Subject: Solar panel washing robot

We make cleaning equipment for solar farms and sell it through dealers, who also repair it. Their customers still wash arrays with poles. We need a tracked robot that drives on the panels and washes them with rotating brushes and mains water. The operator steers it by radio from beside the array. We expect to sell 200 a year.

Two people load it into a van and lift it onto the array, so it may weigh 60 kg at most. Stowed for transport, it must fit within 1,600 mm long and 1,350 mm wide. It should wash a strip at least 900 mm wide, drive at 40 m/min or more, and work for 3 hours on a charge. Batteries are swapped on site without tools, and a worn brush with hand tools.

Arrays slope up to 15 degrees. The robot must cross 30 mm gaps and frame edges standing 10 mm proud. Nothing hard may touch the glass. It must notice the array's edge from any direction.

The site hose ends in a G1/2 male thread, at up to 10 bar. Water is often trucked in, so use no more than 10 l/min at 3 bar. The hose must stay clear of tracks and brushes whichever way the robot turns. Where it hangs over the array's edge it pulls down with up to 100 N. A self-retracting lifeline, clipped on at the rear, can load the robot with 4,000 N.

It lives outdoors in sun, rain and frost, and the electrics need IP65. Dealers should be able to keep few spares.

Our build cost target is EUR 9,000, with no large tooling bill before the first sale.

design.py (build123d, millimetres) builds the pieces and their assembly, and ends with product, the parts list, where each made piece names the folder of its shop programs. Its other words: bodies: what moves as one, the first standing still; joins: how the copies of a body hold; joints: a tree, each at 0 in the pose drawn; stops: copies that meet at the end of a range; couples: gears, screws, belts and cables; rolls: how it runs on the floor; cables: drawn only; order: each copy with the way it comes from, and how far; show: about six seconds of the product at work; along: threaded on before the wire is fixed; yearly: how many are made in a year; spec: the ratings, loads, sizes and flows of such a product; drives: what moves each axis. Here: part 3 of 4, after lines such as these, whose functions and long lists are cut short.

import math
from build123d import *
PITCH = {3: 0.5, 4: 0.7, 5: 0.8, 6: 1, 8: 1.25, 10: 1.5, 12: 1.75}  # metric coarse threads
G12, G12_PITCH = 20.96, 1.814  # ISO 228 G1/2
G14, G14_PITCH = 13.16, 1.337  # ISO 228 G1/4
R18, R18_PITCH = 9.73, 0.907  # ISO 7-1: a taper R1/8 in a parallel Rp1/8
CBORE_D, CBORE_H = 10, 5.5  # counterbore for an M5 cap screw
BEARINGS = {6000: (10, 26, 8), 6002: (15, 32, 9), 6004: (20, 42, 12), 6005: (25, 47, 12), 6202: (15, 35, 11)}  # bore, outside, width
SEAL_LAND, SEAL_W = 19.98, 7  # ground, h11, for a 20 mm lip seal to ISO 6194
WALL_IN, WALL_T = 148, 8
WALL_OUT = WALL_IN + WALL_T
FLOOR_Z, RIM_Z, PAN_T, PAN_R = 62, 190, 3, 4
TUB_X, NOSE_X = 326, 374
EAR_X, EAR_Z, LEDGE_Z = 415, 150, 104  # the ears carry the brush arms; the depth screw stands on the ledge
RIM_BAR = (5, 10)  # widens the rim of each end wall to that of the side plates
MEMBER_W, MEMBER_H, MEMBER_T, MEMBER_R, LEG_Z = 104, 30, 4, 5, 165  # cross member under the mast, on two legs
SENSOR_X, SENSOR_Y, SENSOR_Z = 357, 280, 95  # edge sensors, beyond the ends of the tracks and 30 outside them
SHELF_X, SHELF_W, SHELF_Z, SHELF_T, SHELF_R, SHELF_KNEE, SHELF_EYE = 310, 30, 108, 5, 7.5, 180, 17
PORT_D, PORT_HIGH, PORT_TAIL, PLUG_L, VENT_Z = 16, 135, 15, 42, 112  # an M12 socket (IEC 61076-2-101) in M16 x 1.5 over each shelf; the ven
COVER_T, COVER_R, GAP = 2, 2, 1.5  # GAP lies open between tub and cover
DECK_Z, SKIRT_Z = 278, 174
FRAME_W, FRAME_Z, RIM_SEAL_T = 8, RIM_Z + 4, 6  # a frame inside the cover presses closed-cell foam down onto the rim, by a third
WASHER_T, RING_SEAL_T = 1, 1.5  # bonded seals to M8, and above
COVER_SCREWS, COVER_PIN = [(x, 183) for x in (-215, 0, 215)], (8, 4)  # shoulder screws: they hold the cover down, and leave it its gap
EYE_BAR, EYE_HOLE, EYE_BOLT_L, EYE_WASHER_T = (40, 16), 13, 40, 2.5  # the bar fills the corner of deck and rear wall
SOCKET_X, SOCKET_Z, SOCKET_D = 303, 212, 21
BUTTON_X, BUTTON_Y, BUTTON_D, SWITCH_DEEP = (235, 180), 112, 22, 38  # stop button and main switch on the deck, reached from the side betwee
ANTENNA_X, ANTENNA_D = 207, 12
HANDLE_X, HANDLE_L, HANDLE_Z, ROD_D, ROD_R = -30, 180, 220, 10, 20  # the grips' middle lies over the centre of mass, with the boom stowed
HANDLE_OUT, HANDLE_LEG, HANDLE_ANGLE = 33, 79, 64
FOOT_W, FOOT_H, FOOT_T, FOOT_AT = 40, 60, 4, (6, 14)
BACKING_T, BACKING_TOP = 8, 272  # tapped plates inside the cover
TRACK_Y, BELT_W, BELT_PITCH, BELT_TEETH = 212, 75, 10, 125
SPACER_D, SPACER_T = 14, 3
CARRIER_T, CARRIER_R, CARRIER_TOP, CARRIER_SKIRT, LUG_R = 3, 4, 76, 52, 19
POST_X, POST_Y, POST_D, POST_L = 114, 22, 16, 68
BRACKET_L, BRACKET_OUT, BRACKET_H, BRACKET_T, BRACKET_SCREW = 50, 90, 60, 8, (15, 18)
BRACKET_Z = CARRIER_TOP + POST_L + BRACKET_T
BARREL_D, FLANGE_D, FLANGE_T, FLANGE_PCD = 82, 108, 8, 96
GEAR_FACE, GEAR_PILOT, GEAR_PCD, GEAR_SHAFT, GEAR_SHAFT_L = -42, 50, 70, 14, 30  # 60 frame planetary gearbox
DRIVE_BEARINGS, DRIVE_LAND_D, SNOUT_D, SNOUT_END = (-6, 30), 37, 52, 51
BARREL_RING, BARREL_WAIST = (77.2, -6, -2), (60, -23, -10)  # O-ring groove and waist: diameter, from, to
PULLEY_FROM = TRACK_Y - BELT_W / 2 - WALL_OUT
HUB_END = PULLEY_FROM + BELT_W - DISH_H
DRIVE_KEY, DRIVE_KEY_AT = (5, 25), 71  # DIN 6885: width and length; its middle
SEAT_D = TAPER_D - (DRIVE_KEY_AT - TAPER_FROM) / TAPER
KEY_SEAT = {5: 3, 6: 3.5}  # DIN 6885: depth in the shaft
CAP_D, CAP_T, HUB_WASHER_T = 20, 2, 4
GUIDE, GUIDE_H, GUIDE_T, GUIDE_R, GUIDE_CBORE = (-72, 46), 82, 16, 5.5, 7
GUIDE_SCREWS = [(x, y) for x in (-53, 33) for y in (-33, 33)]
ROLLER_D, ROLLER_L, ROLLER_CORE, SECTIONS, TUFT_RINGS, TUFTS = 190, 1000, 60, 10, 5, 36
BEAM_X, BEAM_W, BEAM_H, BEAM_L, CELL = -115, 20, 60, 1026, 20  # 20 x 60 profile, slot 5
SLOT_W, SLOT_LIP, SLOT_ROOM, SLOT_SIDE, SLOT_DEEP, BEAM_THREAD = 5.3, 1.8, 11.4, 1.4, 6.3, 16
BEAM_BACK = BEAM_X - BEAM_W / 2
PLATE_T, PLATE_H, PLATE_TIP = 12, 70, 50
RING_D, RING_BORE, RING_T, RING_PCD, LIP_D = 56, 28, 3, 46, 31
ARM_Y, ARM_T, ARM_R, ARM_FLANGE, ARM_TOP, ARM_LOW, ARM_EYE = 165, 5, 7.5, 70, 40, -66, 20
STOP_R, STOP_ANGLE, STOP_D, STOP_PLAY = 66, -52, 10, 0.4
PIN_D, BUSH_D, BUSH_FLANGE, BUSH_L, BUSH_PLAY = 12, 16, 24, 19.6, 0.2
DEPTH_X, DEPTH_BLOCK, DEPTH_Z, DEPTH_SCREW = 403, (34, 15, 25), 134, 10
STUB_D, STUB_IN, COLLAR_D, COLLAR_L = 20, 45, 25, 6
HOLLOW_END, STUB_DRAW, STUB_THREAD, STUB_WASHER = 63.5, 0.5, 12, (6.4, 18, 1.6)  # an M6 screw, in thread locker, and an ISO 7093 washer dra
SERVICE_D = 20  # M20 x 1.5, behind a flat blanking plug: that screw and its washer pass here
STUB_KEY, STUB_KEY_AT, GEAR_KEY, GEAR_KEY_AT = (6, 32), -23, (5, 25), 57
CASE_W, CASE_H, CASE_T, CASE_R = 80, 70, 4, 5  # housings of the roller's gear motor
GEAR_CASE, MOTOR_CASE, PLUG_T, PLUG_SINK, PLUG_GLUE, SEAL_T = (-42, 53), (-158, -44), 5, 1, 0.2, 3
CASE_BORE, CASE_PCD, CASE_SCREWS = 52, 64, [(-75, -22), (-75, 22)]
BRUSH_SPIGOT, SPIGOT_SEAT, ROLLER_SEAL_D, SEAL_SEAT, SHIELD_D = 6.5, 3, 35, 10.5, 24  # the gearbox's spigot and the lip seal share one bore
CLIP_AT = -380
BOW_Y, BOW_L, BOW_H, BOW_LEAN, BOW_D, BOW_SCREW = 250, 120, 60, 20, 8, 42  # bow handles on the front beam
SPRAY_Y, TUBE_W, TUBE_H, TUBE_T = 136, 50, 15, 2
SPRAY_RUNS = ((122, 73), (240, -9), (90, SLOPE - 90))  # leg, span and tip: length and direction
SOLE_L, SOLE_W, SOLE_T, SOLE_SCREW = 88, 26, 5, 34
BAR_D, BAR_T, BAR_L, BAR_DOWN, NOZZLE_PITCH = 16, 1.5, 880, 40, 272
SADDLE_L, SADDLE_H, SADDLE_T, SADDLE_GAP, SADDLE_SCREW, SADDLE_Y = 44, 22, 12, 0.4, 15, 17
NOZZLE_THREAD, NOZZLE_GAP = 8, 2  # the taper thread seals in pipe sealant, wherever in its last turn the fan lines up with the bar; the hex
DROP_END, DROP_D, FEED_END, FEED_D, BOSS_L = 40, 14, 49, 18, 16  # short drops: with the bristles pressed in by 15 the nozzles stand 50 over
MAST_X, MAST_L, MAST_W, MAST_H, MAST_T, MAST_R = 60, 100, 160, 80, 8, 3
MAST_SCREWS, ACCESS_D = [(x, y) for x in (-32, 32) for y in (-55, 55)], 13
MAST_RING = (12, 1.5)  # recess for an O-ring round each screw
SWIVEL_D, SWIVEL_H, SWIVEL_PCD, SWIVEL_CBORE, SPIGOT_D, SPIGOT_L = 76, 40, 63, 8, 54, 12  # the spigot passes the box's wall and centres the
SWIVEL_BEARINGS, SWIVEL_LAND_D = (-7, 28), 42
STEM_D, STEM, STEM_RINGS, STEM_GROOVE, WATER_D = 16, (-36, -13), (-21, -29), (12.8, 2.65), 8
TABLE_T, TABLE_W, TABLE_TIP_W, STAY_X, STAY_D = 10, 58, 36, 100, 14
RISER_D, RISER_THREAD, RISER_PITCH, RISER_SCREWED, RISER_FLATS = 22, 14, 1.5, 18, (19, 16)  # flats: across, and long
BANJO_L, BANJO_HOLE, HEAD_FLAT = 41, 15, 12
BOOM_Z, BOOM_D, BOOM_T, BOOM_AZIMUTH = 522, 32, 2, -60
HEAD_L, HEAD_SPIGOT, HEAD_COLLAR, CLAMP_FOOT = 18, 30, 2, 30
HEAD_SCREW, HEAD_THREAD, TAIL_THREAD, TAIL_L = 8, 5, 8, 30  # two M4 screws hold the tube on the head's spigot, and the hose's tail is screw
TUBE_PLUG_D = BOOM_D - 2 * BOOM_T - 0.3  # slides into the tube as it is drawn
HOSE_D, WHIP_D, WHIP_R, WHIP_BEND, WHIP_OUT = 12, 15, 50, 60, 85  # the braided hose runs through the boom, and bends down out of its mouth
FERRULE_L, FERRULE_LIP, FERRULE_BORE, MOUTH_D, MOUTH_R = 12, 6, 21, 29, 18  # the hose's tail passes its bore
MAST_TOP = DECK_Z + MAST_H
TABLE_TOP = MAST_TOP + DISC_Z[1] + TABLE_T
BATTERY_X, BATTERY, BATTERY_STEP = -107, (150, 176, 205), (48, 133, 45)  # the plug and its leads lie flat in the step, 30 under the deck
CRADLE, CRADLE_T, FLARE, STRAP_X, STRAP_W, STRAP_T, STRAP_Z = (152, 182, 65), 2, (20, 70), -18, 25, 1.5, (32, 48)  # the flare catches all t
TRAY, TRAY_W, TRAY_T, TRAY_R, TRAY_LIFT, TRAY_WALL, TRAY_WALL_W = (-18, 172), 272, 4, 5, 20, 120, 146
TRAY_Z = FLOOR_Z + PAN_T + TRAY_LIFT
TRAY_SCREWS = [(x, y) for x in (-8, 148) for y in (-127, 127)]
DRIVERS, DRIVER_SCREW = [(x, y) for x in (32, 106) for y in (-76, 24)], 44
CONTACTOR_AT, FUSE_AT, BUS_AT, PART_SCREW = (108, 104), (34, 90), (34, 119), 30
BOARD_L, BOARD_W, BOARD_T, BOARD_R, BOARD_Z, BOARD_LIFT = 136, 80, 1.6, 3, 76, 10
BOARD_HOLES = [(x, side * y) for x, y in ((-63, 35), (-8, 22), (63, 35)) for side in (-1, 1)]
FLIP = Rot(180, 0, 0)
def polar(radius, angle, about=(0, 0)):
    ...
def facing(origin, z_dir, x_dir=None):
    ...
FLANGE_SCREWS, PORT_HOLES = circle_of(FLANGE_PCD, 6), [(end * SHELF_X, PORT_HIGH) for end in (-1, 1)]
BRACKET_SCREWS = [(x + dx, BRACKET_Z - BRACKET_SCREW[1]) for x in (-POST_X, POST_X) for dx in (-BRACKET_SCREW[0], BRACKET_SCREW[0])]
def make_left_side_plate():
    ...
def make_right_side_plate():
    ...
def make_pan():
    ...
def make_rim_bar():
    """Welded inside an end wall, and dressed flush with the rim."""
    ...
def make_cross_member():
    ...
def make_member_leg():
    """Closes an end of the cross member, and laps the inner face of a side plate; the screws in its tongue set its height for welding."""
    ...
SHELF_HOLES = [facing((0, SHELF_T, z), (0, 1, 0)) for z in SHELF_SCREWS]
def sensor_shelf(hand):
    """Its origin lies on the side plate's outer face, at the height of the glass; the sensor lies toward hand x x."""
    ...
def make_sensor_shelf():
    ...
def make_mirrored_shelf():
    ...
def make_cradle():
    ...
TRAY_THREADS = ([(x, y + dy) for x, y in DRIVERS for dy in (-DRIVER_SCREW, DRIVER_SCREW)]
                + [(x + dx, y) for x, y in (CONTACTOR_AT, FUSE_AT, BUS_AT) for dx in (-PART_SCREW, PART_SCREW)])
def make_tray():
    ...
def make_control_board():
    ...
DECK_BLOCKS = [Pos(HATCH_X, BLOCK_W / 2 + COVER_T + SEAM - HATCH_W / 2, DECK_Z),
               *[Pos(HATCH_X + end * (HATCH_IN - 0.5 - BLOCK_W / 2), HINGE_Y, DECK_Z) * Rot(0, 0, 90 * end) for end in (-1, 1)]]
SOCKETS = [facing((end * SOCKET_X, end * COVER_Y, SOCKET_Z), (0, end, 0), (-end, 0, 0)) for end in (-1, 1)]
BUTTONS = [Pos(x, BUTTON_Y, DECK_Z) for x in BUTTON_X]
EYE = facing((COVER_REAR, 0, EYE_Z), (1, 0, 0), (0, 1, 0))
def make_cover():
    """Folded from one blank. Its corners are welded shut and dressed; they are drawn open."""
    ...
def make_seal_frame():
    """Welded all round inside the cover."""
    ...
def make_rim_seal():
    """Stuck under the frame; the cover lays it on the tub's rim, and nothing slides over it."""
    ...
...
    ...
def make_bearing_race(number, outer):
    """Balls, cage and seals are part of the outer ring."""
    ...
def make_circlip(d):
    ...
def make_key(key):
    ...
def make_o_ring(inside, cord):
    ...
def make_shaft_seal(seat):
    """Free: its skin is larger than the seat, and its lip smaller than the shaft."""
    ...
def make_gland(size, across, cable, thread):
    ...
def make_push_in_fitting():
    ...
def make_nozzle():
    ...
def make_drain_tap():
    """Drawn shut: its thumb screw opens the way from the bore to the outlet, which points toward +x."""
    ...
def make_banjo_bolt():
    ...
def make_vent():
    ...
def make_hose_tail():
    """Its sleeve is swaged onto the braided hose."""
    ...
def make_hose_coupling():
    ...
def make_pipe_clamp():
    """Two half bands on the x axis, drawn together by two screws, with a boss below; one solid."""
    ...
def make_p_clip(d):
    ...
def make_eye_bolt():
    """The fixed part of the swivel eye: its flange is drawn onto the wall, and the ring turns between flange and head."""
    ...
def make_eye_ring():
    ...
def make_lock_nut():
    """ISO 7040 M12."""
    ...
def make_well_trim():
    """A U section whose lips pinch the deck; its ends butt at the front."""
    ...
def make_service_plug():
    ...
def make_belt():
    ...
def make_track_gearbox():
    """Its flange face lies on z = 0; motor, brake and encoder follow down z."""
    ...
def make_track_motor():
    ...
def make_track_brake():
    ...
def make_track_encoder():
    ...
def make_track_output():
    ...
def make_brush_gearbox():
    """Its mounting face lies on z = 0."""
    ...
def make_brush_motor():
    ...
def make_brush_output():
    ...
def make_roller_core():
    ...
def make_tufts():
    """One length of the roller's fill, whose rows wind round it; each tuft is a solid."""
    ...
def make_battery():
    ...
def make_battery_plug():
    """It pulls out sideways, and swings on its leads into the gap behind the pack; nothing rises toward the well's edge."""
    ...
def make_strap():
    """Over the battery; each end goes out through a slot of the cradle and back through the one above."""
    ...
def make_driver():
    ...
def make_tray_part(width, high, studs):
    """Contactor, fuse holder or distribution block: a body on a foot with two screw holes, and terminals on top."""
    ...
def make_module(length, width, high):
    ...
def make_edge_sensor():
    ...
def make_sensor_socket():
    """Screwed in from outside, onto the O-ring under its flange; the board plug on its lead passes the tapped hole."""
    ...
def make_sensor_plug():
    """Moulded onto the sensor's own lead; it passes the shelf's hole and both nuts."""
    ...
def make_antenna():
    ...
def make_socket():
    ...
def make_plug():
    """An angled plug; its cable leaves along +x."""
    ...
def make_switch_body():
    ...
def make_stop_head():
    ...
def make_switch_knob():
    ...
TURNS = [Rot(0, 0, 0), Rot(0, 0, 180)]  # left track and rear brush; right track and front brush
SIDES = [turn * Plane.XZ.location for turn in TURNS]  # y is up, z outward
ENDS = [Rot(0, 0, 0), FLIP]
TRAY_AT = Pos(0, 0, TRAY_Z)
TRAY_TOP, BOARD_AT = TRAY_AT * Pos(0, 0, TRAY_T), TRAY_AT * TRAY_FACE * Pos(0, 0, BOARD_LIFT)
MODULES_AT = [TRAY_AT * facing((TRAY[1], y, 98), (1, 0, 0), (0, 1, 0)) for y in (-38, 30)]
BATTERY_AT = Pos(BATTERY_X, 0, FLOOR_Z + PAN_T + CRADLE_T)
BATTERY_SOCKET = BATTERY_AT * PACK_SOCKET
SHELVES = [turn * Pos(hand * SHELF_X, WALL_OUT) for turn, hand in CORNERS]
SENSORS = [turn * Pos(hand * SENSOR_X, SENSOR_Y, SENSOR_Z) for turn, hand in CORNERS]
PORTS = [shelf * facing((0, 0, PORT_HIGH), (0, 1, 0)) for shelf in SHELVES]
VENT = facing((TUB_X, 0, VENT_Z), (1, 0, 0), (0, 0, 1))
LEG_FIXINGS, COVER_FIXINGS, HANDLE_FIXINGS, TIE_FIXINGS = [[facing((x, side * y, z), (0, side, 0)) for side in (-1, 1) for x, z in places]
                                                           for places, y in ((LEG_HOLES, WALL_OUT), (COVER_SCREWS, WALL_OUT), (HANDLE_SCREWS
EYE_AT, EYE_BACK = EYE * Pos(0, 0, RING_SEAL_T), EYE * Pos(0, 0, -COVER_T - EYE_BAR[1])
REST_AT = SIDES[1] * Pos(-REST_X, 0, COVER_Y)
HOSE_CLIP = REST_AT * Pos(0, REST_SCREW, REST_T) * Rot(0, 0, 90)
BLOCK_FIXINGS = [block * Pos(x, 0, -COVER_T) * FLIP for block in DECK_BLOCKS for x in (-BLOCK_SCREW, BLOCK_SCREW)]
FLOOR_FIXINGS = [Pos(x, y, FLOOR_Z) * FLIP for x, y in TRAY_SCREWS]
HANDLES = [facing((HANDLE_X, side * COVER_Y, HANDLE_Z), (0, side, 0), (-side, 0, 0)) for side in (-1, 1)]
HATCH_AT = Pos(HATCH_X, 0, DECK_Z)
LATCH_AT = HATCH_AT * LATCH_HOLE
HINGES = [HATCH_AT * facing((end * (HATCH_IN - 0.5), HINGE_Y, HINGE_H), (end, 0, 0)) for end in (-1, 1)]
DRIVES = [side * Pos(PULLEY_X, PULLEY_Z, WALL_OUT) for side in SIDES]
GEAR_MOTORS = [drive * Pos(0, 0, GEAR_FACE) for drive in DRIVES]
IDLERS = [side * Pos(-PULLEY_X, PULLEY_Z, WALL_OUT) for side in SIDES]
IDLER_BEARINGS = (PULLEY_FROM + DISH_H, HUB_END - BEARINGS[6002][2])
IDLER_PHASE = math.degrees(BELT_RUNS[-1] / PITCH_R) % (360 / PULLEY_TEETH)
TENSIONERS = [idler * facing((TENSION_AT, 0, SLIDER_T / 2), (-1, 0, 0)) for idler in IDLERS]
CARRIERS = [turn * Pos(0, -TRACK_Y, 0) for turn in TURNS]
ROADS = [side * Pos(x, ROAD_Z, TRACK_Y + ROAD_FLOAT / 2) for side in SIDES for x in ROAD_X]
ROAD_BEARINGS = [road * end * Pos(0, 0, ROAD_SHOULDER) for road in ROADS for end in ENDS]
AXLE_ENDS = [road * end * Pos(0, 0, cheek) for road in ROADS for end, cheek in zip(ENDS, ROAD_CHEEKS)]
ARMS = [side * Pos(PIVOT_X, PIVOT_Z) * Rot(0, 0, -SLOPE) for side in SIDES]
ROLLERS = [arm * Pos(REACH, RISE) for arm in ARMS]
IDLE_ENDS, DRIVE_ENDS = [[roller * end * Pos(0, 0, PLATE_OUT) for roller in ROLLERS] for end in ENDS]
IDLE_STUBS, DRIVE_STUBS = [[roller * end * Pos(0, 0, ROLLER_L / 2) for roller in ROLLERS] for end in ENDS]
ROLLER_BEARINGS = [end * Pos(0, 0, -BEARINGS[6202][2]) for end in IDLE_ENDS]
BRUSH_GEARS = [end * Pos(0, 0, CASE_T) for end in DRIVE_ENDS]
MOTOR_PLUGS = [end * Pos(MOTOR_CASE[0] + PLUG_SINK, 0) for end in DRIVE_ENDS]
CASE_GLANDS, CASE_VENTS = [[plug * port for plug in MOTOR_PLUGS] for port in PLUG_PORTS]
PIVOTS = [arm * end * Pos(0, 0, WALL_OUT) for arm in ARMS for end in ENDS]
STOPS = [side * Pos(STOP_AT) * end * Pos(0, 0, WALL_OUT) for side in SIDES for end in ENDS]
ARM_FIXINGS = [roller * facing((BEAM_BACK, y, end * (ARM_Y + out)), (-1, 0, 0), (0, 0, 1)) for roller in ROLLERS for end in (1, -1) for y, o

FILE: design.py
CLIPS = [roller * facing((BEAM_BACK, 0, CLIP_AT), (-1, 0, 0), (0, 0, 1)) for roller in ROLLERS]
DEPTH_BLOCKS = [arm * DEPTH_AT * Pos(0, 0, -ARM_Y) for arm in ARMS]
DEPTH_TIPS = [side * facing((DEPTH_X, LEDGE_Z, DEPTH_IN - ARM_Y), (0, 1, 0)) for side in SIDES]

SOLES, BOWS = [[ROLLERS[1] * facing((BEAM_X, BEAM_H / 2, side * w), (0, 1, 0), (1, 0, 0)) for side in (-1, 1)] for w in (SPRAY_Y, BOW_Y)]
SOLE_FIXINGS, BOW_FIXINGS = [[at * Pos(0, side * y) * Rot(0, 0, 90) for at in places for side in (-1, 1)] for places, y in ((SOLES, SOLE_SCREW), (BOWS, BOW_SCREW))]
SPRAY_KNEES = [(BEAM_X, BEAM_H / 2 + SOLE_T)]
for spray_run in SPRAY_RUNS[:-1]:
    SPRAY_KNEES.append(polar(*spray_run, SPRAY_KNEES[-1]))
LEG_AT, SPAN_AT, TIP_AT = [ROLLERS[1] * Pos(knee) * Rot(0, 0, angle) for knee, (_, angle) in zip(SPRAY_KNEES, SPRAY_RUNS)]
SPRAY_ARMS = [Pos(0, 0, w) for w in (-SPRAY_Y, SPRAY_Y)]
BAR_AT = TIP_AT * Pos(BAR_DOWN, -(TUBE_H + BAR_D) / 2)
*DROPS, FEED = [BAR_AT * hole for hole in BAR_HOLES]

SWIVEL = Pos(MAST_X, 0, MAST_TOP)
SPINDLE = SWIVEL * Rot(0, 0, BOOM_AZIMUTH)
WATER_CAP, TABLE = SWIVEL * Pos(0, 0, -MAST_T), SPINDLE * Pos(0, 0, TABLE_TOP - MAST_TOP)
BOOM_AT = SPINDLE * Pos(0, 0, BOOM_Z - MAST_TOP)
HEAD_AT = BOOM_AT * facing((0, 0, 0), (1, 0, 0), (0, 0, -1))
BOOM_END = BOOM_AT * BOOM_MOUTH
TAIL_AT = HEAD_AT * Pos(0, 0, HEAD_L + HEAD_SPIGOT)
WHIP_START = BOOM_END * Pos(0, 0, -FERRULE_LIP)
WHIP_TURNED = WHIP_START * Pos(WHIP_R, 0) * Rot(0, WHIP_BEND, 0) * Pos(-WHIP_R, 0)
MAST_FIXINGS = [Pos(MAST_X + x, y, DECK_Z) for x, y in MAST_SCREWS]
FITTINGS = [WATER_CAP * WATER_PORT, FEED * Pos(0, 0, FEED_END)]
COUPLING_AT = WHIP_TURNED * Pos(0, 0, WHIP_OUT)  # swaged on the braided hose; the site's supply is screwed into it


def key_at(key, shaft_d, z):
    return facing((shaft_d / 2 - KEY_SEAT[key[0]], 0, z), (1, 0, 0), (0, 0, 1))


def both_ways(x, thickness):
    """A flat piece at x, and the same one turned over at -x."""
    return [Pos(x, 0), Pos(-x, 0, thickness) * Rot(0, 180, 0)]


if __name__ == "__main__":
    button = {size: make_button_screw(*size) for size in ((3, 6), (3, 8), (4, 6), (4, 8), (4, 10), (4, 12), (4, 16), (5, 8), (5, 10), (5, 12), (5, 16), (6, 12), (6, 16), (8, 20))}
    cap = {size: make_cap_screw(*size) for size in ((5, 16), (5, 20), (5, 25), (5, 50), (6, 20), (6, 40))}
    inner, outer = [{number: make_bearing_race(number, is_outer) for number in BEARINGS} for is_outer in (False, True)]
    clinch_nut, slot_nut, thin_nut_8, thin_nut_10 = make_clinch_nut(), make_slot_nut(), make_nut(8, 13, 4), make_nut(10, 16, 5)
    rim_bar, member_leg, sensor_shelf, mirrored_shelf = make_rim_bar(), make_member_leg(), make_sensor_shelf(), make_mirrored_shelf()
    tray_standoff, board_standoff, driver, vent = make_nut(5, 8, TRAY_LIFT), make_nut(3, 5.5, BOARD_LIFT), make_driver(), make_vent()
    edge_sensor, sensor_nut, sensor_socket, sensor_plug, gland_nut_12 = make_edge_sensor(), make_nut(18, 24, 4), make_sensor_socket(), make_sensor_plug(), make_nut(12, 17, 4)
    cover_pin, hinge_pin = make_shoulder_screw(*COVER_PIN, 6, WALL_T, 13, 3, 3), make_shoulder_screw(6, 3, 5, 9.5, 10, 4.5, 3)
    deck_block, tie_mount, ring_seal, mast_ring = make_deck_block(), make_tie_mount(), make_ring(14.7, RISER_D, RING_SEAL_T), make_o_ring(8, 2)
    bonded_seal = {size: make_ring(inside, outside, WASHER_T) for size, inside, outside in ((4, 4.9, 8.6), (5, 5.7, 10), (6, 6.7, 11))}
    socket, socket_nut, plug, switch_body, switch_nut = make_socket(), make_nut(SOCKET_D, 26, 4), make_plug(), make_switch_body(), make_nut(BUTTON_D, 27, 5)
    handle, handle_foot, handle_plate, grip = make_handle(), make_handle_foot(), make_handle_plate(), make_grip()
    drive_housing, drive_shaft, drive_pulley, shaft_cap, key_5 = make_drive_housing(), make_drive_shaft(), make_drive_pulley(), make_shaft_cap(), make_key(DRIVE_KEY)
    barrel_ring, circlip_20, shaft_seal, belt = make_o_ring(77, 3), make_circlip(20), make_shaft_seal(BEARINGS[6004][1]), make_belt()
    hub_washer, clip_washer = make_ring(8.4, 23, HUB_WASHER_T), make_ring(5.3, 10, WASHER_T)
    track_gearbox, track_motor, track_brake, track_encoder, track_output = make_track_gearbox(), make_track_motor(), make_track_brake(), make_track_encoder(), make_track_output()
    idler_guide, idler_slider, idler_axle, idler_pulley, axle_screw = make_idler_guide(), make_idler_slider(), make_idler_axle(), make_idler_pulley(), make_countersunk_screw(10, 20)
    carrier, post, bracket, road_wheel, road_axle, road_spacer = make_carrier(), make_post(), make_bracket(), make_road_wheel(), make_road_axle(), make_road_spacer()
    beam, idle_arm, drive_arm, arm_bush, depth_block, depth_screw = make_beam(), make_idle_arm(), make_drive_arm(), make_arm_bush(), make_depth_block(), make_depth_screw()
    pivot_pin, stop_pin = make_shoulder_screw(PIN_D, 20, 10, 16, 18, 9, 6), make_shoulder_screw(STOP_D, 16, 8, 13, 16, 7, 5)
    idle_plate, drive_plate, bearing_ring, idle_stub, drive_stub, key_6 = make_idle_plate(), make_drive_plate(), make_bearing_ring(), make_idle_stub(), make_drive_stub(), make_key(STUB_KEY)
    roller_core, tufts, brush_gearbox, brush_motor, brush_output = make_roller_core(), make_tufts(), make_brush_gearbox(), make_brush_motor(), make_brush_output()
    gear_case, motor_case, case_gasket, case_plug, motor_plug = make_gear_case(), make_motor_case(), make_case_gasket(), make_case_plug(), make_motor_plug()
    roller_seal, wave_spring, bow_handle, stub_washer, service_plug = make_shaft_seal(ROLLER_SEAL_D), make_wave_spring(), make_bow_handle(), make_ring(*STUB_WASHER), make_service_plug()
    gland_16, gland_nut_16, p_clip = make_gland(16, 20, 8.2, 10), make_nut(16, 20, 4), make_p_clip(8)
    spray_sole, spray_leg, spray_span, spray_tip, saddle = make_spray_sole(), make_spray_leg(), make_spray_span(), make_spray_tip(), make_saddle()
    bar_plug, nozzle_drop, nozzle, push_in_fitting, stem_ring = make_bar_plug(), make_nozzle_drop(), make_nozzle(), make_push_in_fitting(), make_o_ring(12, 2)

    assembly = Compound(children=[
        Pos() * make_pan(),  # Pan-1
        SIDES[0] * Pos(0, 0, WALL_IN) * make_left_side_plate(),  # Left side plate-1
        SIDES[0] * Pos(0, 0, -WALL_OUT) * make_right_side_plate(),  # Right side plate-1
        *[Pos(x, 0, RIM_Z) * rim_bar for x in (PAN_T - NOSE_X, TUB_X - PAN_T - RIM_BAR[0])],  # Rim bar
        Pos(MAST_X, 0, DECK_Z - COVER_T) * make_cross_member(),  # Cross member-1
        *[SIDES[0] * Pos(MAST_X, 0, z) * member_leg for z in (WALL_IN - MEMBER_T, -WALL_IN)],  # Member leg
        *[at * button[5, 12] for at in LEG_FIXINGS],  # Leg screw
        *[Pos(MAST_X + x, y, DECK_Z - COVER_T - MEMBER_T) * FLIP * clinch_nut for x, y in MAST_SCREWS],  # Clinch nut
        Pos(BATTERY_X, 0, FLOOR_Z + PAN_T) * make_cradle(),  # Cradle-1
        *[at * sensor_shelf for at in SHELVES[:2]],  # Sensor shelf
        *[at * mirrored_shelf for at in SHELVES[2:]],  # Mirrored shelf
        *[at * hole * button[5, 12] for at in SHELVES for hole in SHELF_HOLES],  # Shelf screw
        *[at * edge_sensor for at in SENSORS],  # Edge sensor
        *[at * Pos(0, 0, z - SENSOR_Z) * sensor_nut for z in (SHELF_Z, SHELF_Z - SHELF_T - 4) for at in SENSORS],  # Sensor nut
        *[at * sensor_socket for at in PORTS],  # Sensor socket
        *[at * sensor_plug for at in PORTS],  # Sensor plug
        VENT * vent,  # Vent-1
        VENT * Pos(0, 0, -PAN_T - 4) * gland_nut_12,  # Vent nut-1

        *[Pos(x, y, TRAY_Z - TRAY_LIFT) * tray_standoff for x, y in TRAY_SCREWS],  # Tray standoff
        *[at * bonded_seal[5] for at in FLOOR_FIXINGS],  # Floor screw seal
        *[at * Pos(0, 0, WASHER_T) * button[5, 10] for at in FLOOR_FIXINGS],  # Floor screw
        TRAY_AT * make_tray(),  # Tray-1
        *[TRAY_TOP * Pos(p) * button[5, 10] for p in TRAY_SCREWS],  # Tray screw
        *[TRAY_TOP * Pos(p) * driver for p in DRIVERS],  # Motor driver
        TRAY_TOP * Pos(CONTACTOR_AT) * make_tray_part(40, 50, [(-14, 8), (14, 8), (-6, -12), (6, -12)]),  # Contactor-1
        TRAY_TOP * Pos(FUSE_AT) * make_tray_part(22, 30, [(-14, 0), (14, 0), (0, 0)]),  # Main fuse-1
        TRAY_TOP * Pos(BUS_AT) * make_tray_part(26, 24, [(-12, -5), (12, -5)]),  # Distribution block-1
        *[TRAY_TOP * Pos(x, y, 3) * button[4, 8] for x, y in TRAY_THREADS],  # Driver screw
        *[BOARD_AT * Pos(x, y, -BOARD_LIFT) * board_standoff for x, y in BOARD_HOLES],  # Board standoff
        *[BOARD_AT * Pos(x, y, -BOARD_LIFT - TRAY_T) * FLIP * button[3, 8] for x, y in BOARD_HOLES],  # Standoff screw
        BOARD_AT * make_control_board(),  # Control board-1
        *[BOARD_AT * Pos(x, y, BOARD_T) * button[3, 6] for x, y in BOARD_HOLES],  # Board screw
        MODULES_AT[0] * make_module(44, 30, 12),  # Radio receiver-1
        MODULES_AT[1] * make_module(36, 36, 12),  # Heading sensor-1
        BATTERY_AT * make_battery(),  # Battery-1
        BATTERY_SOCKET * make_battery_plug(),  # Battery plug-1
        BATTERY_AT * Pos(STRAP_X, 0, -CRADLE_T) * make_strap(),  # Battery strap-1

        Pos() * make_cover(),  # Cover-1
        Pos(0, 0, FRAME_Z) * make_seal_frame(),  # Seal frame-1
        Pos(0, 0, FRAME_Z - RIM_SEAL_T) * make_rim_seal(),  # Rim seal-1
        *[at * cover_pin for at in COVER_FIXINGS],  # Cover screw
        *[at * Pos(0, 0, -COVER_T) * FLIP * tie_mount for at in TIE_FIXINGS],  # Tie mount
        *[at * bonded_seal[5] for at in TIE_FIXINGS],  # Tie screw seal
        *[at * Pos(0, 0, WASHER_T) * button[5, 10] for at in TIE_FIXINGS],  # Tie screw
        Pos(0, 0, DECK_Z) * make_well_trim(),  # Well trim-1
        EYE_BACK * make_eye_bar(),  # Eye bar-1
        EYE * make_ring(12.7, 30, RING_SEAL_T),  # Eye seal-1
        EYE_AT * make_eye_bolt(),  # Rope eye bolt-1
        EYE_AT * make_eye_ring(),  # Rope eye-1
        EYE_BACK * FLIP * make_ring(13, 24, EYE_WASHER_T),  # Eye washer-1
        EYE_BACK * FLIP * Pos(0, 0, EYE_WASHER_T) * make_lock_nut(),  # Eye nut-1
        *[at * handle for at in HANDLES],  # Handle

        *[at * Pos(0, *polar(HANDLE_LEG, HANDLE_ANGLE, (HANDLE_OUT, 0))[::-1]) * Rot(0, 90, 0) * half * grip for at in HANDLES for half in TURNS],  # Grip
        *[at * way * handle_foot for at in HANDLES for way in both_ways(HANDLE_L / 2, FOOT_T)],  # Handle foot
        *[at * Pos(0, 0, -COVER_T - BACKING_T) * way * handle_plate for at in HANDLES for way in both_ways(HANDLE_L / 2, BACKING_T)],  # Handle plate
        *[at * Pos(0, 0, FOOT_T) * button[5, 12] for at in HANDLE_FIXINGS],  # Handle screw
        DECK_BLOCKS[0] * make_latch_block(),  # Latch block-1
        *[at * deck_block for at in DECK_BLOCKS[1:]],  # Deck block
        *[at * bonded_seal[4] for at in BLOCK_FIXINGS],  # Block screw seal
        *[at * Pos(0, 0, WASHER_T) * button[4, 10] for at in BLOCK_FIXINGS],  # Block screw
        HATCH_AT * make_hatch_gasket(),  # Hatch gasket-1
        HATCH_AT * make_hatch(),  # Hatch-1
        *[at * hinge_pin for at in HINGES],  # Hinge pin
        LATCH_AT * make_latch_pin(),  # Latch pin-1
        LATCH_AT * make_latch_body(),  # Latch body-1
        REST_AT * make_hatch_stop(),  # Hatch stop-1
        HOSE_CLIP * make_p_clip(HOSE_D),  # Hose clip-1
        *[at * socket for at in SOCKETS],  # Brush socket
        *[at * Pos(0, 0, -COVER_T - 4) * socket_nut for at in SOCKETS],  # Socket nut
        *[at * plug for at in SOCKETS],  # Brush plug
        BUTTONS[0] * switch_body,  # Stop button-1
        BUTTONS[0] * make_stop_head(),  # Stop button head-1
        BUTTONS[1] * switch_body,  # Main switch-1
        BUTTONS[1] * make_switch_knob(),  # Main switch knob-1
        *[at * Pos(0, 0, -COVER_T - 5) * switch_nut for at in BUTTONS],  # Switch nut
        Pos(ANTENNA_X, 0, DECK_Z) * make_antenna(),  # Antenna-1
        Pos(ANTENNA_X, 0, DECK_Z - COVER_T - 4) * gland_nut_12,  # Antenna nut-1

        *[at * drive_housing for at in DRIVES],  # Drive housing
        *[at * Pos(0, 0, sum(BARREL_RING[1:]) / 2) * barrel_ring for at in DRIVES],  # Housing O-ring
        *[at * Pos(x, y, FLANGE_T) * button[5, 16] for at in DRIVES for x, y in FLANGE_SCREWS],  # Flange screw
        *[at * Pos(0, 0, z) * inner[6004] for at in DRIVES for z in DRIVE_BEARINGS],  # Drive bearing inner ring
        *[at * Pos(0, 0, z) * outer[6004] for at in DRIVES for z in DRIVE_BEARINGS],  # Drive bearing outer ring
        *[at * drive_shaft for at in DRIVES],  # Drive shaft
        *[at * Pos(0, 0, DRIVE_BEARINGS[1] + BEARINGS[6004][2]) * circlip_20 for at in DRIVES],  # Drive circlip
        *[at * Pos(0, 0, SNOUT_END) * FLIP * shaft_seal for at in DRIVES],  # Shaft seal
        *[at * key_at(DRIVE_KEY, SEAT_D, DRIVE_KEY_AT) * key_5 for at in DRIVES],  # Pulley key
        *[at * Pos(0, 0, PULLEY_FROM) * drive_pulley for at in DRIVES],  # Drive pulley
        *[at * Pos(0, 0, HUB_END) * hub_washer for at in DRIVES],  # Hub washer
        *[at * Pos(0, 0, HUB_END + HUB_WASHER_T) * button[8, 20] for at in DRIVES],  # Hub screw
        *[at * track_gearbox for at in GEAR_MOTORS],  # Track gearbox
        *[at * track_motor for at in GEAR_MOTORS],  # Track motor
        *[at * track_brake for at in GEAR_MOTORS],  # Track brake
        *[at * track_encoder for at in GEAR_MOTORS],  # Track encoder
        *[at * track_output for at in GEAR_MOTORS],  # Track gear output
        *[at * Pos(x, y, -8) * FLIP * cap[5, 20] for at in GEAR_MOTORS for x, y in GEAR_SCREWS],  # Gearbox screw
        *[at * idler_guide for at in IDLERS],  # Idler guide
        *[at * Pos(x, y, GUIDE_T - GUIDE_CBORE) * cap[5, 16] for at in IDLERS for x, y in GUIDE_SCREWS],  # Guide screw
        *[at * idler_slider for at in IDLERS],  # Idler slider
        *[at * idler_axle for at in IDLERS],  # Idler axle
        *[at * FLIP * axle_screw for at in IDLERS],  # Axle screw
        *[at * cap[6, 40] for at in TENSIONERS],  # Tension screw
        *[at * Pos(0, 0, z) * inner[6002] for at in IDLERS for z in IDLER_BEARINGS],  # Idler bearing inner ring
        *[at * Pos(0, 0, z) * outer[6002] for at in IDLERS for z in IDLER_BEARINGS],  # Idler bearing outer ring
        *[at * Pos(0, 0, PULLEY_FROM) * Rot(0, 0, -IDLER_PHASE) * idler_pulley for at in IDLERS],  # Idler pulley
        *[at * Pos(0, 0, HUB_END + 0.2) * shaft_cap for at in IDLERS],  # Shaft cap
        *[at * Pos(0, 0, HUB_END + 0.2 + CAP_T) * button[6, 12] for at in IDLERS],  # Shaft cap screw
        *[at * carrier for at in CARRIERS],  # Carrier
        *[at * Pos(x, y, CARRIER_TOP) * post for at in CARRIERS for x, y in POSTS],  # Post
        *[at * Pos(x, y, CARRIER_TOP - CARRIER_T) * FLIP * button[6, 16] for at in CARRIERS for x, y in POSTS],  # Carrier screw
        *[at * Pos(x, y, BRACKET_Z) * button[6, 16] for at in CARRIERS for x, y in POSTS],  # Post screw
        *[side * facing((x, BRACKET_Z, WALL_OUT), (0, -1, 0), (1, 0, 0)) * bracket for side in SIDES for x in (-POST_X, POST_X)],  # Bracket
        *[side * Pos(x, z, WALL_OUT + BRACKET_T) * button[6, 16] for side in SIDES for x, z in BRACKET_SCREWS],  # Bracket screw
        *[at * road_wheel for at in ROADS],  # Road wheel
        *[at * road_axle for at in ROADS],  # Road axle
        *[at * inner[6000] for at in ROAD_BEARINGS],  # Road bearing inner ring
        *[at * outer[6000] for at in ROAD_BEARINGS],  # Road bearing outer ring
        *[at * Pos(0, 0, -SPACER_T) * road_spacer for at in AXLE_ENDS],  # Road spacer
        *[at * Pos(0, 0, CARRIER_T) * button[6, 12] for at in AXLE_ENDS],  # Road screw
        *[side * Pos(0, 0, TRACK_Y) * belt for side in SIDES],  # Track belt

        *[at * pivot_pin for at in PIVOTS],  # Pivot pin
        *[at * Pos(0, 0, -WALL_T - 5) * thin_nut_10 for at in PIVOTS],  # Pivot nut
        *[at * stop_pin for at in STOPS],  # Stop pin
        *[at * Pos(0, 0, -WALL_T - 4) * thin_nut_8 for at in STOPS],  # Stop nut
        *[at * Pos(0, 0, ARM_Y) * idle_arm for at in ARMS],  # Idle arm
        *[at * Pos(0, 0, -ARM_Y) * drive_arm for at in ARMS],  # Drive arm
        *[at * Pos(0, 0, ARM_Y - WALL_OUT) * arm_bush for at in PIVOTS],  # Arm bush
        *[at * Pos(0, 0, ARM_T) * button[5, 10] for at in ARM_FIXINGS],  # Arm screw
        *[at * Pos(0, 0, -SLOT_LIP) * slot_nut for at in ARM_FIXINGS + CLIPS + SOLE_FIXINGS + BOW_FIXINGS],  # Slot nut
        *[at * depth_block for at in DEPTH_BLOCKS],  # Depth block
        *[at * Pos(x, 0, -ARM_T) * FLIP * button[5, 16] for at in DEPTH_BLOCKS for x in (-DEPTH_SCREW, DEPTH_SCREW)],  # Depth block screw
        *[at * Pos(0, 0, 50) * depth_screw for at in DEPTH_TIPS],  # Depth screw
        *[at * Pos(0, 0, DEPTH_Z + DEPTH_BLOCK[1] / 2 - LEDGE_Z) * thin_nut_8 for at in DEPTH_TIPS],  # Depth lock nut
        *[at * Pos(BEAM_X, 0) * beam for at in ROLLERS],  # Beam
        *[at * Pos(0, 0, -PLATE_T) * idle_plate for at in IDLE_ENDS],  # Idle plate
        *[at * Pos(0, 0, -PLATE_T) * drive_plate for at in DRIVE_ENDS],  # Drive plate
        *[at * Pos(x, y, -CBORE_H) * cap[5, 20] for at in IDLE_ENDS + DRIVE_ENDS for x, y in BEAM_SCREWS],  # Beam screw
        *[at * bearing_ring for at in IDLE_ENDS],  # Bearing ring
        *[at * Pos(x, y, RING_T) * button[4, 12] for at in IDLE_ENDS for x, y in RING_SCREWS],  # Ring screw
        *[at * inner[6202] for at in ROLLER_BEARINGS],  # Roller bearing inner ring
        *[at * outer[6202] for at in ROLLER_BEARINGS],  # Roller bearing outer ring
        *[at * roller_core for at in ROLLERS],  # Roller core
        *[at * Pos(0, 0, (k / SECTIONS - 0.5) * ROLLER_L) * tufts for at in ROLLERS for k in range(SECTIONS)],  # Bristles
        *[at * idle_stub for at in IDLE_STUBS],  # Idle stub
        *[at * wave_spring for at in IDLE_STUBS],  # Roller spring
        *[at * drive_stub for at in DRIVE_STUBS],  # Drive stub
        *[at * Pos(0, 0, SEAL_W - SEAL_SEAT) * FLIP * roller_seal for at in DRIVE_ENDS],  # Roller seal
        *[at * key_at(STUB_KEY, STUB_D, STUB_KEY_AT) * key_6 for at in DRIVE_STUBS + IDLE_STUBS],  # Roller key
        *[at * key_at(GEAR_KEY, GEAR_SHAFT, GEAR_KEY_AT) * key_5 for at in DRIVE_STUBS],  # Gearbox key
        *[at * brush_gearbox for at in BRUSH_GEARS],  # Brush gearbox
        *[at * brush_motor for at in BRUSH_GEARS],  # Brush motor
        *[at * brush_output for at in BRUSH_GEARS],  # Brush gear output
        *[at * Pos(0, 0, HOLLOW_END) * stub_washer for at in BRUSH_GEARS],  # Stub washer
        *[at * Pos(0, 0, HOLLOW_END + STUB_WASHER[2]) * button[6, 12] for at in BRUSH_GEARS],  # Stub screw
        *[at * Pos(0, 0, CASE_W) * service_plug for at in DRIVE_ENDS],  # Service plug
        *[at * Pos(x, y, -PLATE_T) * FLIP * cap[5, 25] for at in DRIVE_ENDS for x, y in CASE_BOLTS],  # Gear case screw
        *[at * gear_case for at in DRIVE_ENDS],  # Gear case
        *[at * motor_case for at in DRIVE_ENDS],  # Motor case
        *[at * Pos(GEAR_CASE[0] - SEAL_T, 0) * case_gasket for at in DRIVE_ENDS],  # Case gasket
        *[at * Pos(x, y, -PLATE_T) * FLIP * button[4, 16] for at in DRIVE_ENDS for x, y in CASE_SCREWS],  # Motor case screw
        *[at * Pos(GEAR_CASE[1] - PLUG_SINK - PLUG_T, 0) * case_plug for at in DRIVE_ENDS],  # Case plug
        *[at * motor_plug for at in MOTOR_PLUGS],  # Motor plug
        *[at * gland_16 for at in CASE_GLANDS],  # Case gland
        *[at * Pos(0, 0, -PLUG_T - 4) * gland_nut_16 for at in CASE_GLANDS],  # Case gland nut
        *[at * vent for at in CASE_VENTS],  # Case vent
        *[at * Pos(0, 0, -PLUG_T - 4) * gland_nut_12 for at in CASE_VENTS],  # Case vent nut
        *[at * Rot(0, 0, 90) * p_clip for at in CLIPS],  # Cable clip
        *[at * Pos(0, 0, 2) * clip_washer for at in [*CLIPS, HOSE_CLIP]],  # Clip washer
        *[at * Pos(0, 0, 2 + WASHER_T) * button[5, 8] for at in [*CLIPS, HOSE_CLIP]],  # Clip screw
        *[at * bow_handle for at in BOWS],  # Bow handle
        *[at * Pos(0, 0, 3) * button[5, 8] for at in BOW_FIXINGS],  # Bow screw

        *[at * spray_sole for at in SOLES],  # Spray sole
        *[at * Pos(0, 0, SOLE_T) * button[5, 10] for at in SOLE_FIXINGS],  # Sole screw
        *[LEG_AT * arm * spray_leg for arm in SPRAY_ARMS],  # Spray leg
        *[SPAN_AT * arm * spray_span for arm in SPRAY_ARMS],  # Spray span
        *[TIP_AT * arm * spray_tip for arm in SPRAY_ARMS],  # Spray tip
        *[BAR_AT * arm * Pos(0, 0, z) * saddle for arm in SPRAY_ARMS for z in (-SADDLE_Y, SADDLE_Y)],  # Saddle
        *[TIP_AT * arm * hole * Pos(0, 0, TUBE_T - TUBE_H / 2) * button[5, 12] for arm in SPRAY_ARMS for hole in SADDLE_HOLES],  # Saddle screw
        BAR_AT * make_spray_bar(),  # Spray bar-1
        *[BAR_AT * end * Pos(0, 0, BAR_L / 2) * bar_plug for end in ENDS],  # Bar plug
        *[at * nozzle_drop for at in DROPS],  # Nozzle drop
        *[at * Pos(0, 0, DROP_END + NOZZLE_GAP) * nozzle for at in DROPS],  # Nozzle
        FEED * make_feed_pipe(),  # Feed pipe-1
        *[at * push_in_fitting for at in FITTINGS],  # Hose fitting

        Pos(MAST_X, 0, DECK_Z) * make_mast_box(),  # Mast box-1
        *[at * Pos(0, 0, MAST_RING[1] / 2) * mast_ring for at in MAST_FIXINGS],  # Mast O-ring
        *[at * Pos(0, 0, MAST_T) * bonded_seal[6] for at in MAST_FIXINGS],  # Mast screw seal
        *[at * Pos(0, 0, MAST_T + WASHER_T) * cap[6, 20] for at in MAST_FIXINGS],  # Mast screw
        WATER_CAP * make_water_cap(),  # Water cap-1
        WATER_CAP * WATER_DRAIN * Pos(0, 0, NOZZLE_GAP) * make_drain_tap(),  # Drain tap-1
        SWIVEL * make_swivel_housing(),  # Swivel housing-1
        *[SWIVEL * Pos(x, y, SWIVEL_H - SWIVEL_CBORE) * cap[5, 50] for x, y in SWIVEL_SCREWS],  # Swivel screw
        *[SPINDLE * Pos(0, 0, z) * inner[6005] for z in SWIVEL_BEARINGS],  # Swivel bearing inner ring
        *[SWIVEL * Pos(0, 0, z) * outer[6005] for z in SWIVEL_BEARINGS],  # Swivel bearing outer ring
        SPINDLE * make_spindle(),  # Spindle-1
        SPINDLE * Pos(0, 0, SWIVEL_BEARINGS[0]) * FLIP * make_circlip(25),  # Spindle circlip-1
        *[SPINDLE * Pos(0, 0, z) * stem_ring for z in STEM_RINGS],  # Spindle O-ring
        TABLE * Pos(0, 0, -TABLE_T) * make_turntable(),  # Turntable-1
        *[TABLE * Pos(p) * cap[5, 16] for p in DISC_SCREWS],  # Turntable screw
        TABLE * Pos(0, 0, RING_SEAL_T) * make_riser(),  # Riser-1
        *[at * ring_seal for at in (TABLE, BOOM_AT * Pos(0, 0, -HEAD_FLAT - RING_SEAL_T), BOOM_AT * Pos(0, 0, HEAD_FLAT))],  # Sealing ring
        BOOM_AT * Pos(0, 0, HEAD_FLAT + RING_SEAL_T) * make_banjo_bolt(),  # Banjo bolt-1
        TABLE * Pos(STAY_X, 0) * make_stay(),  # Stay-1
        TABLE * Pos(STAY_X, 0, -TABLE_T) * FLIP * button[8, 20],  # Stay screw-1
        BOOM_AT * Pos(STAY_X, 0) * make_pipe_clamp(),  # Boom clamp-1
        HEAD_AT * make_boom_head(),  # Boom head-1
        BOOM_AT * make_boom(),  # Boom-1
        BOOM_END * make_ferrule(),  # Ferrule-1
        *[HEAD_AT * at * Pos(0, 0, (BOOM_D - TUBE_PLUG_D) / 2) * button[4, 6] for at in HEAD_SCREWS],  # Boom screw
        TAIL_AT * make_hose_tail(),  # Hose tail-1
        COUPLING_AT * make_hose_coupling(),  # Hose coupling-1
    ])


# ---------------------------------------------------------------- pieces

SHEET, BAR, PROFILE = "aluminium 5052-H32", "aluminium 6061-T6", "aluminium 6063-T6"
TURNED, WELDED, ACETAL, RUBBER = "stainless steel 303", "stainless steel 304", "acetal (POM)", "rubber EPDM"
WHITE, ANODISED, STEEL, BLACK = "#e4e5e2 paint", "aluminium", "stainless steel", "black plastic"


def thread(d, start, end, male=False, pitch=None):
    """Between two points, or two heights on the z axis."""
    start, end = [[0, 0, p] if isinstance(p, (int, float)) else list(p) for p in (start, end)]
    return {"male": male, "d": d, "pitch": pitch or PITCH[d], "from": start, "to": end}


def made(material, finish, *names, **more):
    return {name: {"folder": name.lower().replace(" ", "_"), "material": material, "finish": finish, **more} for name in names}


def standard(kind, *names):
    return {name: {"bought": kind, "material": WELDED, "finish": STEEL} for name in names}


def bought(kind, material, finish, grams, *threads, **more):
    return {"bought": kind, "material": material, "finish": finish, "grams": grams, **({"threads": list(threads)} if threads else {}), **more}


TRACK_UNIT = "brushless planetary gear motor 24 V 200 W 3000 rpm, gearbox 20:1 in a 60 frame, with Hall sensors, 1.3 N m spring brake and 100-line encoder"
BRUSH_UNIT = "brushless right-angle gear motor 24 V 150 W 3000 rpm, gearbox 10:1 with 14 mm hollow shaft on ball bearings and 50 mm spigot, with Hall sensors"
ROLLER_UNIT = "roller brush 190 x 1000, nylon 0.2 bristles in rows on a polypropylene core, bore 20 with a keyway at each end"
STOP_UNIT = "emergency stop button 22 mm, 40 mm head, twist release, NC, 24 V 10 A, IP65, one-piece body"
SWITCH_UNIT = "rotary on-off switch 22 mm with detent, 24 V 10 A, IP65, one-piece body"
EYE_UNIT = "swivel eye bolt M12 x 40, its ring turns all round on the bolt, working load 500 kg in every direction, safety factor 4, duplex stainless"
LATCH_UNIT = "spring-loaded index plunger, 5 mm pin, 8 mm travel, 10 N, with rest position, self-clinching body for an 8 mm hole, stainless"

PIECES = {
    **made(SHEET, WHITE, "Pan", "Left side plate", "Right side plate", "Cross member", "Member leg", "Sensor shelf", "Mirrored shelf", "Cradle", "Cover", "Seal frame",
           "Handle plate", "Hatch stop", "Hatch", "Carrier", "Idle arm", "Drive arm", "Spray sole"),
    **made(SHEET, ANODISED, "Tray", "Bearing ring"),
    **made(BAR, ANODISED, "Deck block", "Latch block", "Drive housing", "Idler guide", "Idler slider", "Depth block", "Saddle", "Turntable", "Swivel housing", "Water cap"),
    **made(BAR, WHITE, "Rim bar", "Eye bar", "Idle plate", "Drive plate", "Mast box"),
    **made(BAR, "#1c1c1e paint", "Post"),
    **made(PROFILE, ANODISED, "Drive pulley", "Idler pulley", "Road wheel", "Bracket", "Beam"),
    **made(PROFILE, WHITE, "Gear case", "Motor case", "Spray leg", "Spray span", "Spray tip"),
    **made(PROFILE, "#3a4048 paint", "Boom"),
    **made(BAR, "#3a4048 paint", "Ferrule"),
    **made(TURNED, "#3a4048 paint", "Boom head"),
    **made(TURNED, STEEL, "Drive shaft", "Idler axle", "Road axle", "Road spacer", "Idle stub", "Drive stub", "Spindle", "Riser", "Stay"),
    **made(WELDED, STEEL, "Shaft cap", "Handle", "Handle foot", "Spray bar", "Bar plug", "Nozzle drop", "Feed pipe"),
    **made(ACETAL, "white plastic", "Arm bush"),
    **made(SHEET, "#9a9c9a paint", "Case plug", "Motor plug"),
    **made("foam", "black rubber", "Rim seal", "Hatch gasket", "Case gasket"),
    **made("FR4", "green", "Control board"),

    # Screws go in with medium thread locker, and with thread sealant where they pass into the tub or a case. Tension screws have a nylon patch.
    **standard("ISO7380 M3x6", "Board screw"),
    **standard("ISO7380 M3x8", "Standoff screw"),
    **standard("ISO7380 M4x6", "Boom screw"),
    **standard("ISO7380 M4x8", "Driver screw"),
    **standard("ISO7380 M4x10", "Block screw"),
    **standard("ISO7380 M4x12", "Ring screw"),
    **standard("ISO7380 M4x16", "Motor case screw"),
    **standard("ISO7380 M5x8", "Clip screw", "Bow screw"),
    **standard("ISO7380 M5x10", "Floor screw", "Tray screw", "Tie screw", "Arm screw", "Sole screw"),
    **standard("ISO7380 M5x12", "Shelf screw", "Saddle screw", "Leg screw", "Handle screw"),
    **standard("ISO7380 M5x16", "Flange screw", "Depth block screw"),
    **standard("ISO7380 M6x12", "Shaft cap screw", "Road screw", "Stub screw"),
    **standard("ISO7380 M6x16", "Carrier screw", "Post screw", "Bracket screw"),
    **standard("ISO7380 M8x20", "Hub screw", "Stay screw"),
    **standard("ISO4762 M5x16", "Guide screw", "Turntable screw"),
    **standard("ISO4762 M5x20", "Gearbox screw", "Beam screw"),
    **standard("ISO4762 M5x25", "Gear case screw"),
    **standard("ISO4762 M5x50", "Swivel screw"),
    **standard("ISO4762 M6x20", "Mast screw"),
    **standard("ISO4762 M6x40", "Tension screw"),
    **standard("ISO10642 M10x20", "Axle screw"),
    **standard("ISO4017 M8x50", "Depth screw"),
    **standard("ISO4035 M8", "Stop nut", "Depth lock nut"),
    **standard("ISO4035 M10", "Pivot nut"),
    **standard("ISO7040 M12", "Eye nut"),
    **standard("ISO7089 M5", "Clip washer"),
    **standard("ISO7089 M12", "Eye washer"),
    **standard("CLINCH M6", "Clinch nut"),
    **{f"{name} bearing {ring} ring": {"bought": "sealed ball bearing {}-2RS{}, {} x {} x {}, stainless".format(number, " C3" * (name == "Road"), *BEARINGS[number]),
                                       "material": "stainless steel 420", "finish": STEEL}
       for ring in ("inner", "outer")
       for name, number in (("Road", 6000), ("Idler", 6002), ("Drive", 6004), ("Swivel", 6005), ("Roller", 6202))},
    "Housing O-ring": {"bought": "ORING 77x3", "material": "rubber NBR"},
    "Spindle O-ring": {"bought": "ORING 12x2", "material": RUBBER},
    "Mast O-ring": {"bought": "ORING 8x2", "material": RUBBER},
    **{name: bought(f"bonded seal {size} x 1, nitrile, stainless", WELDED, STEEL, grams)
       for name, size, grams in (("Block screw seal", "M4, 4.9 x 8.6", 0.25), ("Floor screw seal", "M5, 5.7 x 10", 0.35), ("Tie screw seal", "M5, 5.7 x 10", 0.35),
                                 ("Mast screw seal", "M6, 6.7 x 11", 0.4))},
    "Eye seal": bought("bonded seal M12, 12.7 x 30 x 1.5, nitrile, stainless", WELDED, STEEL, 6),
    "Sealing ring": bought("bonded seal M14, 14.7 x 22 x 1.5, nitrile, stainless", WELDED, STEEL, 2),
    "Hub washer": bought("heavy washer DIN6340 M8, 23 x 4, stainless", WELDED, STEEL, 11),
    "Stub washer": bought("large washer ISO7093 M6, 18 x 1.6, stainless", WELDED, STEEL, 2.8),

    "Pivot pin": bought("shoulder screw 12 x 20, M10, ISO 7379, stainless", WELDED, STEEL, 42, thread(10, 0, -16, True)),
    "Stop pin": bought("shoulder screw 10 x 16, M8, ISO 7379, stainless", WELDED, STEEL, 25, thread(8, 0, -13, True)),
    "Hinge pin": bought("shoulder screw 6 x 3, M5, stainless", WELDED, STEEL, 5, thread(5, 0, -9.5, True)),
    "Cover screw": bought("low-head shoulder screw 8 x 4, M6, stainless", WELDED, STEEL, 6, thread(6, 0, -WALL_T, True)),
    "Latch pin": bought(LATCH_UNIT, WELDED, STEEL, 15),
    "Latch body": bought(LATCH_UNIT, WELDED, STEEL, 7),
    "Tie mount": bought("cable tie mount with M5 thread, nylon", "PA6", BLACK, 2, thread(5, 0, 9)),
    "Bow handle": bought("inclined bow handle 120 x 60, 8 mm rod, with two tabs for M5, stainless", WELDED, STEEL, 90),
    "Roller spring": bought("multi-turn wave spring 21 x 27, stainless, free 19, solid 4, 2.5 N/mm", "stainless spring steel 301", STEEL, 4),
    "Rope eye": bought(EYE_UNIT, WELDED, STEEL, 135),
    "Rope eye bolt": bought(EYE_UNIT, WELDED, STEEL, 85, thread(12, 0, -EYE_BOLT_L, True)),
    "Well trim": bought("push-on edge trim for 1 to 2 mm sheet, EPDM with a steel clip core, 7.5 x 5, 690 long", RUBBER, "black rubber", 28),
    "Service plug": bought("flat blanking plug M20 x 1.5 with O-ring, nylon, IP68", "PA6", "#e4e5e2 plastic", 3, thread(SERVICE_D, 0, -6, True, 1.5)),
    "Slot nut": bought("T-slot nut for profile, slot 5, M5, slide-in, stainless", WELDED, STEEL, 2, thread(5, 0, -3.1)),
    "Tray standoff": bought("brass hexagon spacer M5 x 20, tapped through", "brass", "brass", 7, thread(5, 0, TRAY_LIFT / 2), thread(5, TRAY_LIFT, TRAY_LIFT / 2)),
    "Board standoff": bought("brass hexagon spacer M3 x 10, tapped through", "brass", "brass", 2, thread(3, 0, BOARD_LIFT / 2), thread(3, BOARD_LIFT, BOARD_LIFT / 2)),
    "Drive circlip": bought("shaft circlip DIN 471 20 x 1.2, groove 19 x 1.3", "spring steel", "blackened steel", 1.3, flexible=True),
    "Spindle circlip": bought("shaft circlip DIN 471 25 x 1.2, groove 23.9 x 1.3", "stainless spring steel 301", STEEL, 1.9, flexible=True),
    "Pulley key": bought("parallel key DIN6885 A 5 x 5 x 25, stainless", WELDED, STEEL, 5),
    "Gearbox key": bought("parallel key DIN6885 A 5 x 5 x 25, stainless", WELDED, STEEL, 5),
    "Roller key": bought("parallel key DIN6885 A 6 x 6 x 32, stainless", WELDED, STEEL, 9),
    "Shaft seal": bought("rotary shaft seal 20 x 42 x 7, type AS, nbr", "rubber NBR", "black rubber", 12),
    "Roller seal": bought("rotary shaft seal 20 x 35 x 7, type AS, nbr, stainless spring", "rubber NBR", "black rubber", 8),
    "Grip": bought("half of a split foam rubber grip for a 10 mm rod, 24 x 140, self-adhesive", "foam", "black rubber", 7),
    "Track belt": bought("endless timing belt 75 T10 1250, polyurethane with steel cords, notched guide rib and Shore A35 rubber pads", "rubber", "black rubber", 950),
    "Track gearbox": bought(TRACK_UNIT, "steel", "aluminium", 900),
    "Track motor": bought(TRACK_UNIT, "steel", "black paint", 1000),
    "Track brake": bought(TRACK_UNIT, "steel", "zinc steel", 280),
    "Track encoder": bought(TRACK_UNIT, "ABS", BLACK, 50),
    "Track gear output": bought(TRACK_UNIT, "steel", "steel", 75),
    "Brush gearbox": bought(BRUSH_UNIT, "aluminium", "aluminium", 650, *[thread(5, (x, y, 0), (x, y, 12)) for x, y in CASE_BOLTS]),
    "Brush motor": bought(BRUSH_UNIT, "steel", "black paint", 850),
    "Brush gear output": bought(BRUSH_UNIT, "steel", "steel", 150),
    "Roller core": bought(ROLLER_UNIT, "PP", BLACK, 800),
    "Bristles": bought(ROLLER_UNIT, "nylon bristles", "#111113 felt", 110),

    "Nozzle": bought("flat fan spray nozzle R1/8, taper thread, 150 degrees, 2 l/min at 3 bar, stainless", WELDED, STEEL, 11, thread(R18, 0, -NOZZLE_THREAD, True, R18_PITCH)),
    "Hose fitting": bought("push-in fitting G1/4, 12 mm tube, straight, for water, 10 bar", "brass", "nickel", 28, thread(G14, 0, -7, True, G14_PITCH)),
    "Drain tap": bought("drain tap R1/8, taper thread, with thumb screw and side outlet, for water, 10 bar", "brass", "nickel", 25, thread(R18, 0, -NOZZLE_THREAD, True, R18_PITCH)),
    "Banjo bolt": bought("long banjo bolt M14 x 1.5 x 41, hexagon 19, stainless", WELDED, STEEL, 45, thread(RISER_THREAD, -23, -BANJO_L, True, RISER_PITCH)),
    "Hose tail": bought("straight hose tail G1/4 with captive O-ring, stainless, swaged on 10 mm braided hose, 20 bar", WELDED, STEEL, 30, thread(G14, 0, -TAIL_THREAD, True, G14_PITCH)),
    "Hose coupling": bought("hose coupling G1/2 female with strainer, swaged on 10 mm braided hose, 20 bar", "brass", "nickel", 110, thread(G12, 60, 48, pitch=G12_PITCH)),
    "Boom clamp": bought("two-screw pipe clamp 32 mm with M8 boss, stainless", WELDED, STEEL, 70, thread(8, -CLAMP_FOOT, -BOOM_D / 2 - 2)),

    "Battery": bought("lithium battery pack 7S 25.9 V 50 Ah, 100 A, with protection board, thermistor, its own 125 A fuse behind the socket, and carrying bar", "ABS", "#2a4f8f plastic", 7500),
    "Battery plug": bought("keyed battery plug, 2 poles, 120 A", "PA6", "#d8a520 plastic", 30),
    "Battery strap": bought("hook-and-loop strap 25 x 700", "webbing", "black fabric", 20, flexible=True),
    "Main fuse": bought("covered two-way fuse holder, MIDI fuse 100 A 58 V and blade fuse 5 A 58 V", "PA6", BLACK, 55),
    "Contactor": bought("sealed DC contactor 135 A, coil 24 V 4 W", "PA6", BLACK, 180),
    "Distribution block": bought("covered distribution block, 2 poles, 125 A, with four 30 A blade fuses and one of 3 A", "PA6", "grey plastic", 80),
    "Motor driver": bought("brushless motor driver 18 to 36 V, 15 A, peak 30 A, Hall input, PWM and direction, set current limit, alarm output", "aluminium", "black paint", 150),

    "Radio receiver": bought("radio control receiver 2.4 GHz, 5 V, serial output, with fail-safe", "ABS", BLACK, 18),
    "Heading sensor": bought("inertial heading and tilt sensor, 5 V, serial output", "aluminium", "#b03028 paint", 25),
    "Antenna": bought("puck antenna 2.4 GHz, 70 mm, M12 stud, IP67", "ABS", "#4a4f86 plastic", 55, thread(12, 0, -12, True, 1.5)),
    "Antenna nut": bought("thin panel nut M12x1.5, hexagon 17, 4 thick, brass", "brass", "nickel", 5, thread(12, 0, 4, pitch=1.5)),
    "Edge sensor": bought("ultrasonic sensor M18 x 1, 30 to 300 mm, 24 V, NPN, IP67, with a short lead and M12 plug", "PBT", "grey plastic", 35, thread(18, 18, -36, True, 1)),
    "Sensor nut": bought("thin panel nut M18x1, hexagon 24, 4 thick, brass", "brass", "nickel", 8, thread(18, 0, 4, pitch=1)),
    "Sensor socket": bought("circular connector M12 A, 4 pins, panel, front mount in M16 x 1.5, with O-ring and lead, IP67", "brass", "nickel", 20,
                            thread(PORT_D, 0, -PORT_TAIL, True, 1.5), thread(12, 4, -5, pitch=1)),
    "Sensor plug": bought("moulded cable plug M12 A, 4 pins, straight, IP67, on the sensor's lead", "PA6", BLACK, 12, thread(12, 5, -4.5, True, 1)),
    **{name: bought("membrane vent plug M12 x 1.5 with O-ring, IP68", "PA6", BLACK, 3, thread(12, 0, -10, True, 1.5)) for name in ("Vent", "Case vent")},
    **{name: bought("gland lock nut M12 x 1.5, nylon", "PA6", BLACK, 1, thread(12, 0, 4, pitch=1.5)) for name in ("Vent nut", "Case vent nut")},
    "Case gland": bought("nylon cable gland M16 x 1.5 for 4.5 to 10 mm cable, long thread, IP68", "PA6", BLACK, 7, thread(16, 0, -10, True, 1.5)),
    "Case gland nut": bought("gland lock nut M16 x 1.5, nylon", "PA6", BLACK, 1, thread(16, 0, 4, pitch=1.5)),
    "Cable clip": bought("P-clip 8 mm, band 12 wide, rubber-lined stainless, M5", WELDED, STEEL, 6),
    "Hose clip": bought("P-clip 12 mm, band 12 wide, rubber-lined stainless, M5", WELDED, STEEL, 8),
    "Brush socket": bought("keyed panel socket M21, 3 poles 20 A and 5 signal poles, IP68", "PA6", BLACK, 22, thread(SOCKET_D, 0, -14, True, 1), thread(SOCKET_D, 14, 4, True, 1)),
    "Socket nut": bought("panel nut M21 x 1, nylon", "PA6", BLACK, 2, thread(SOCKET_D, 0, 4, pitch=1)),
    "Brush plug": bought("keyed angled plug M21, 3 poles 20 A and 5 signal poles, IP68", "PA6", "#26282c plastic", 40, thread(SOCKET_D, 4, 14, pitch=1)),
    "Stop button": bought(STOP_UNIT, "PA6", "yellow plastic", 28, thread(BUTTON_D, 0, -13, True, 1)),
    "Stop button head": bought(STOP_UNIT, "PA6", "red plastic", 14),
    "Main switch": bought(SWITCH_UNIT, "PA6", BLACK, 28, thread(BUTTON_D, 0, -13, True, 1)),
    "Main switch knob": bought(SWITCH_UNIT, "PA6", BLACK, 9),
    "Switch nut": bought("panel nut M22 x 1, nylon", "PA6", BLACK, 2, thread(BUTTON_D, 0, 5, pitch=1)),
}
PIECES["Spindle"]["threads"] = [thread(RISER_THREAD, TABLE_TOP - MAST_TOP, TABLE_TOP - MAST_TOP - RISER_SCREWED - 1, pitch=RISER_PITCH)]
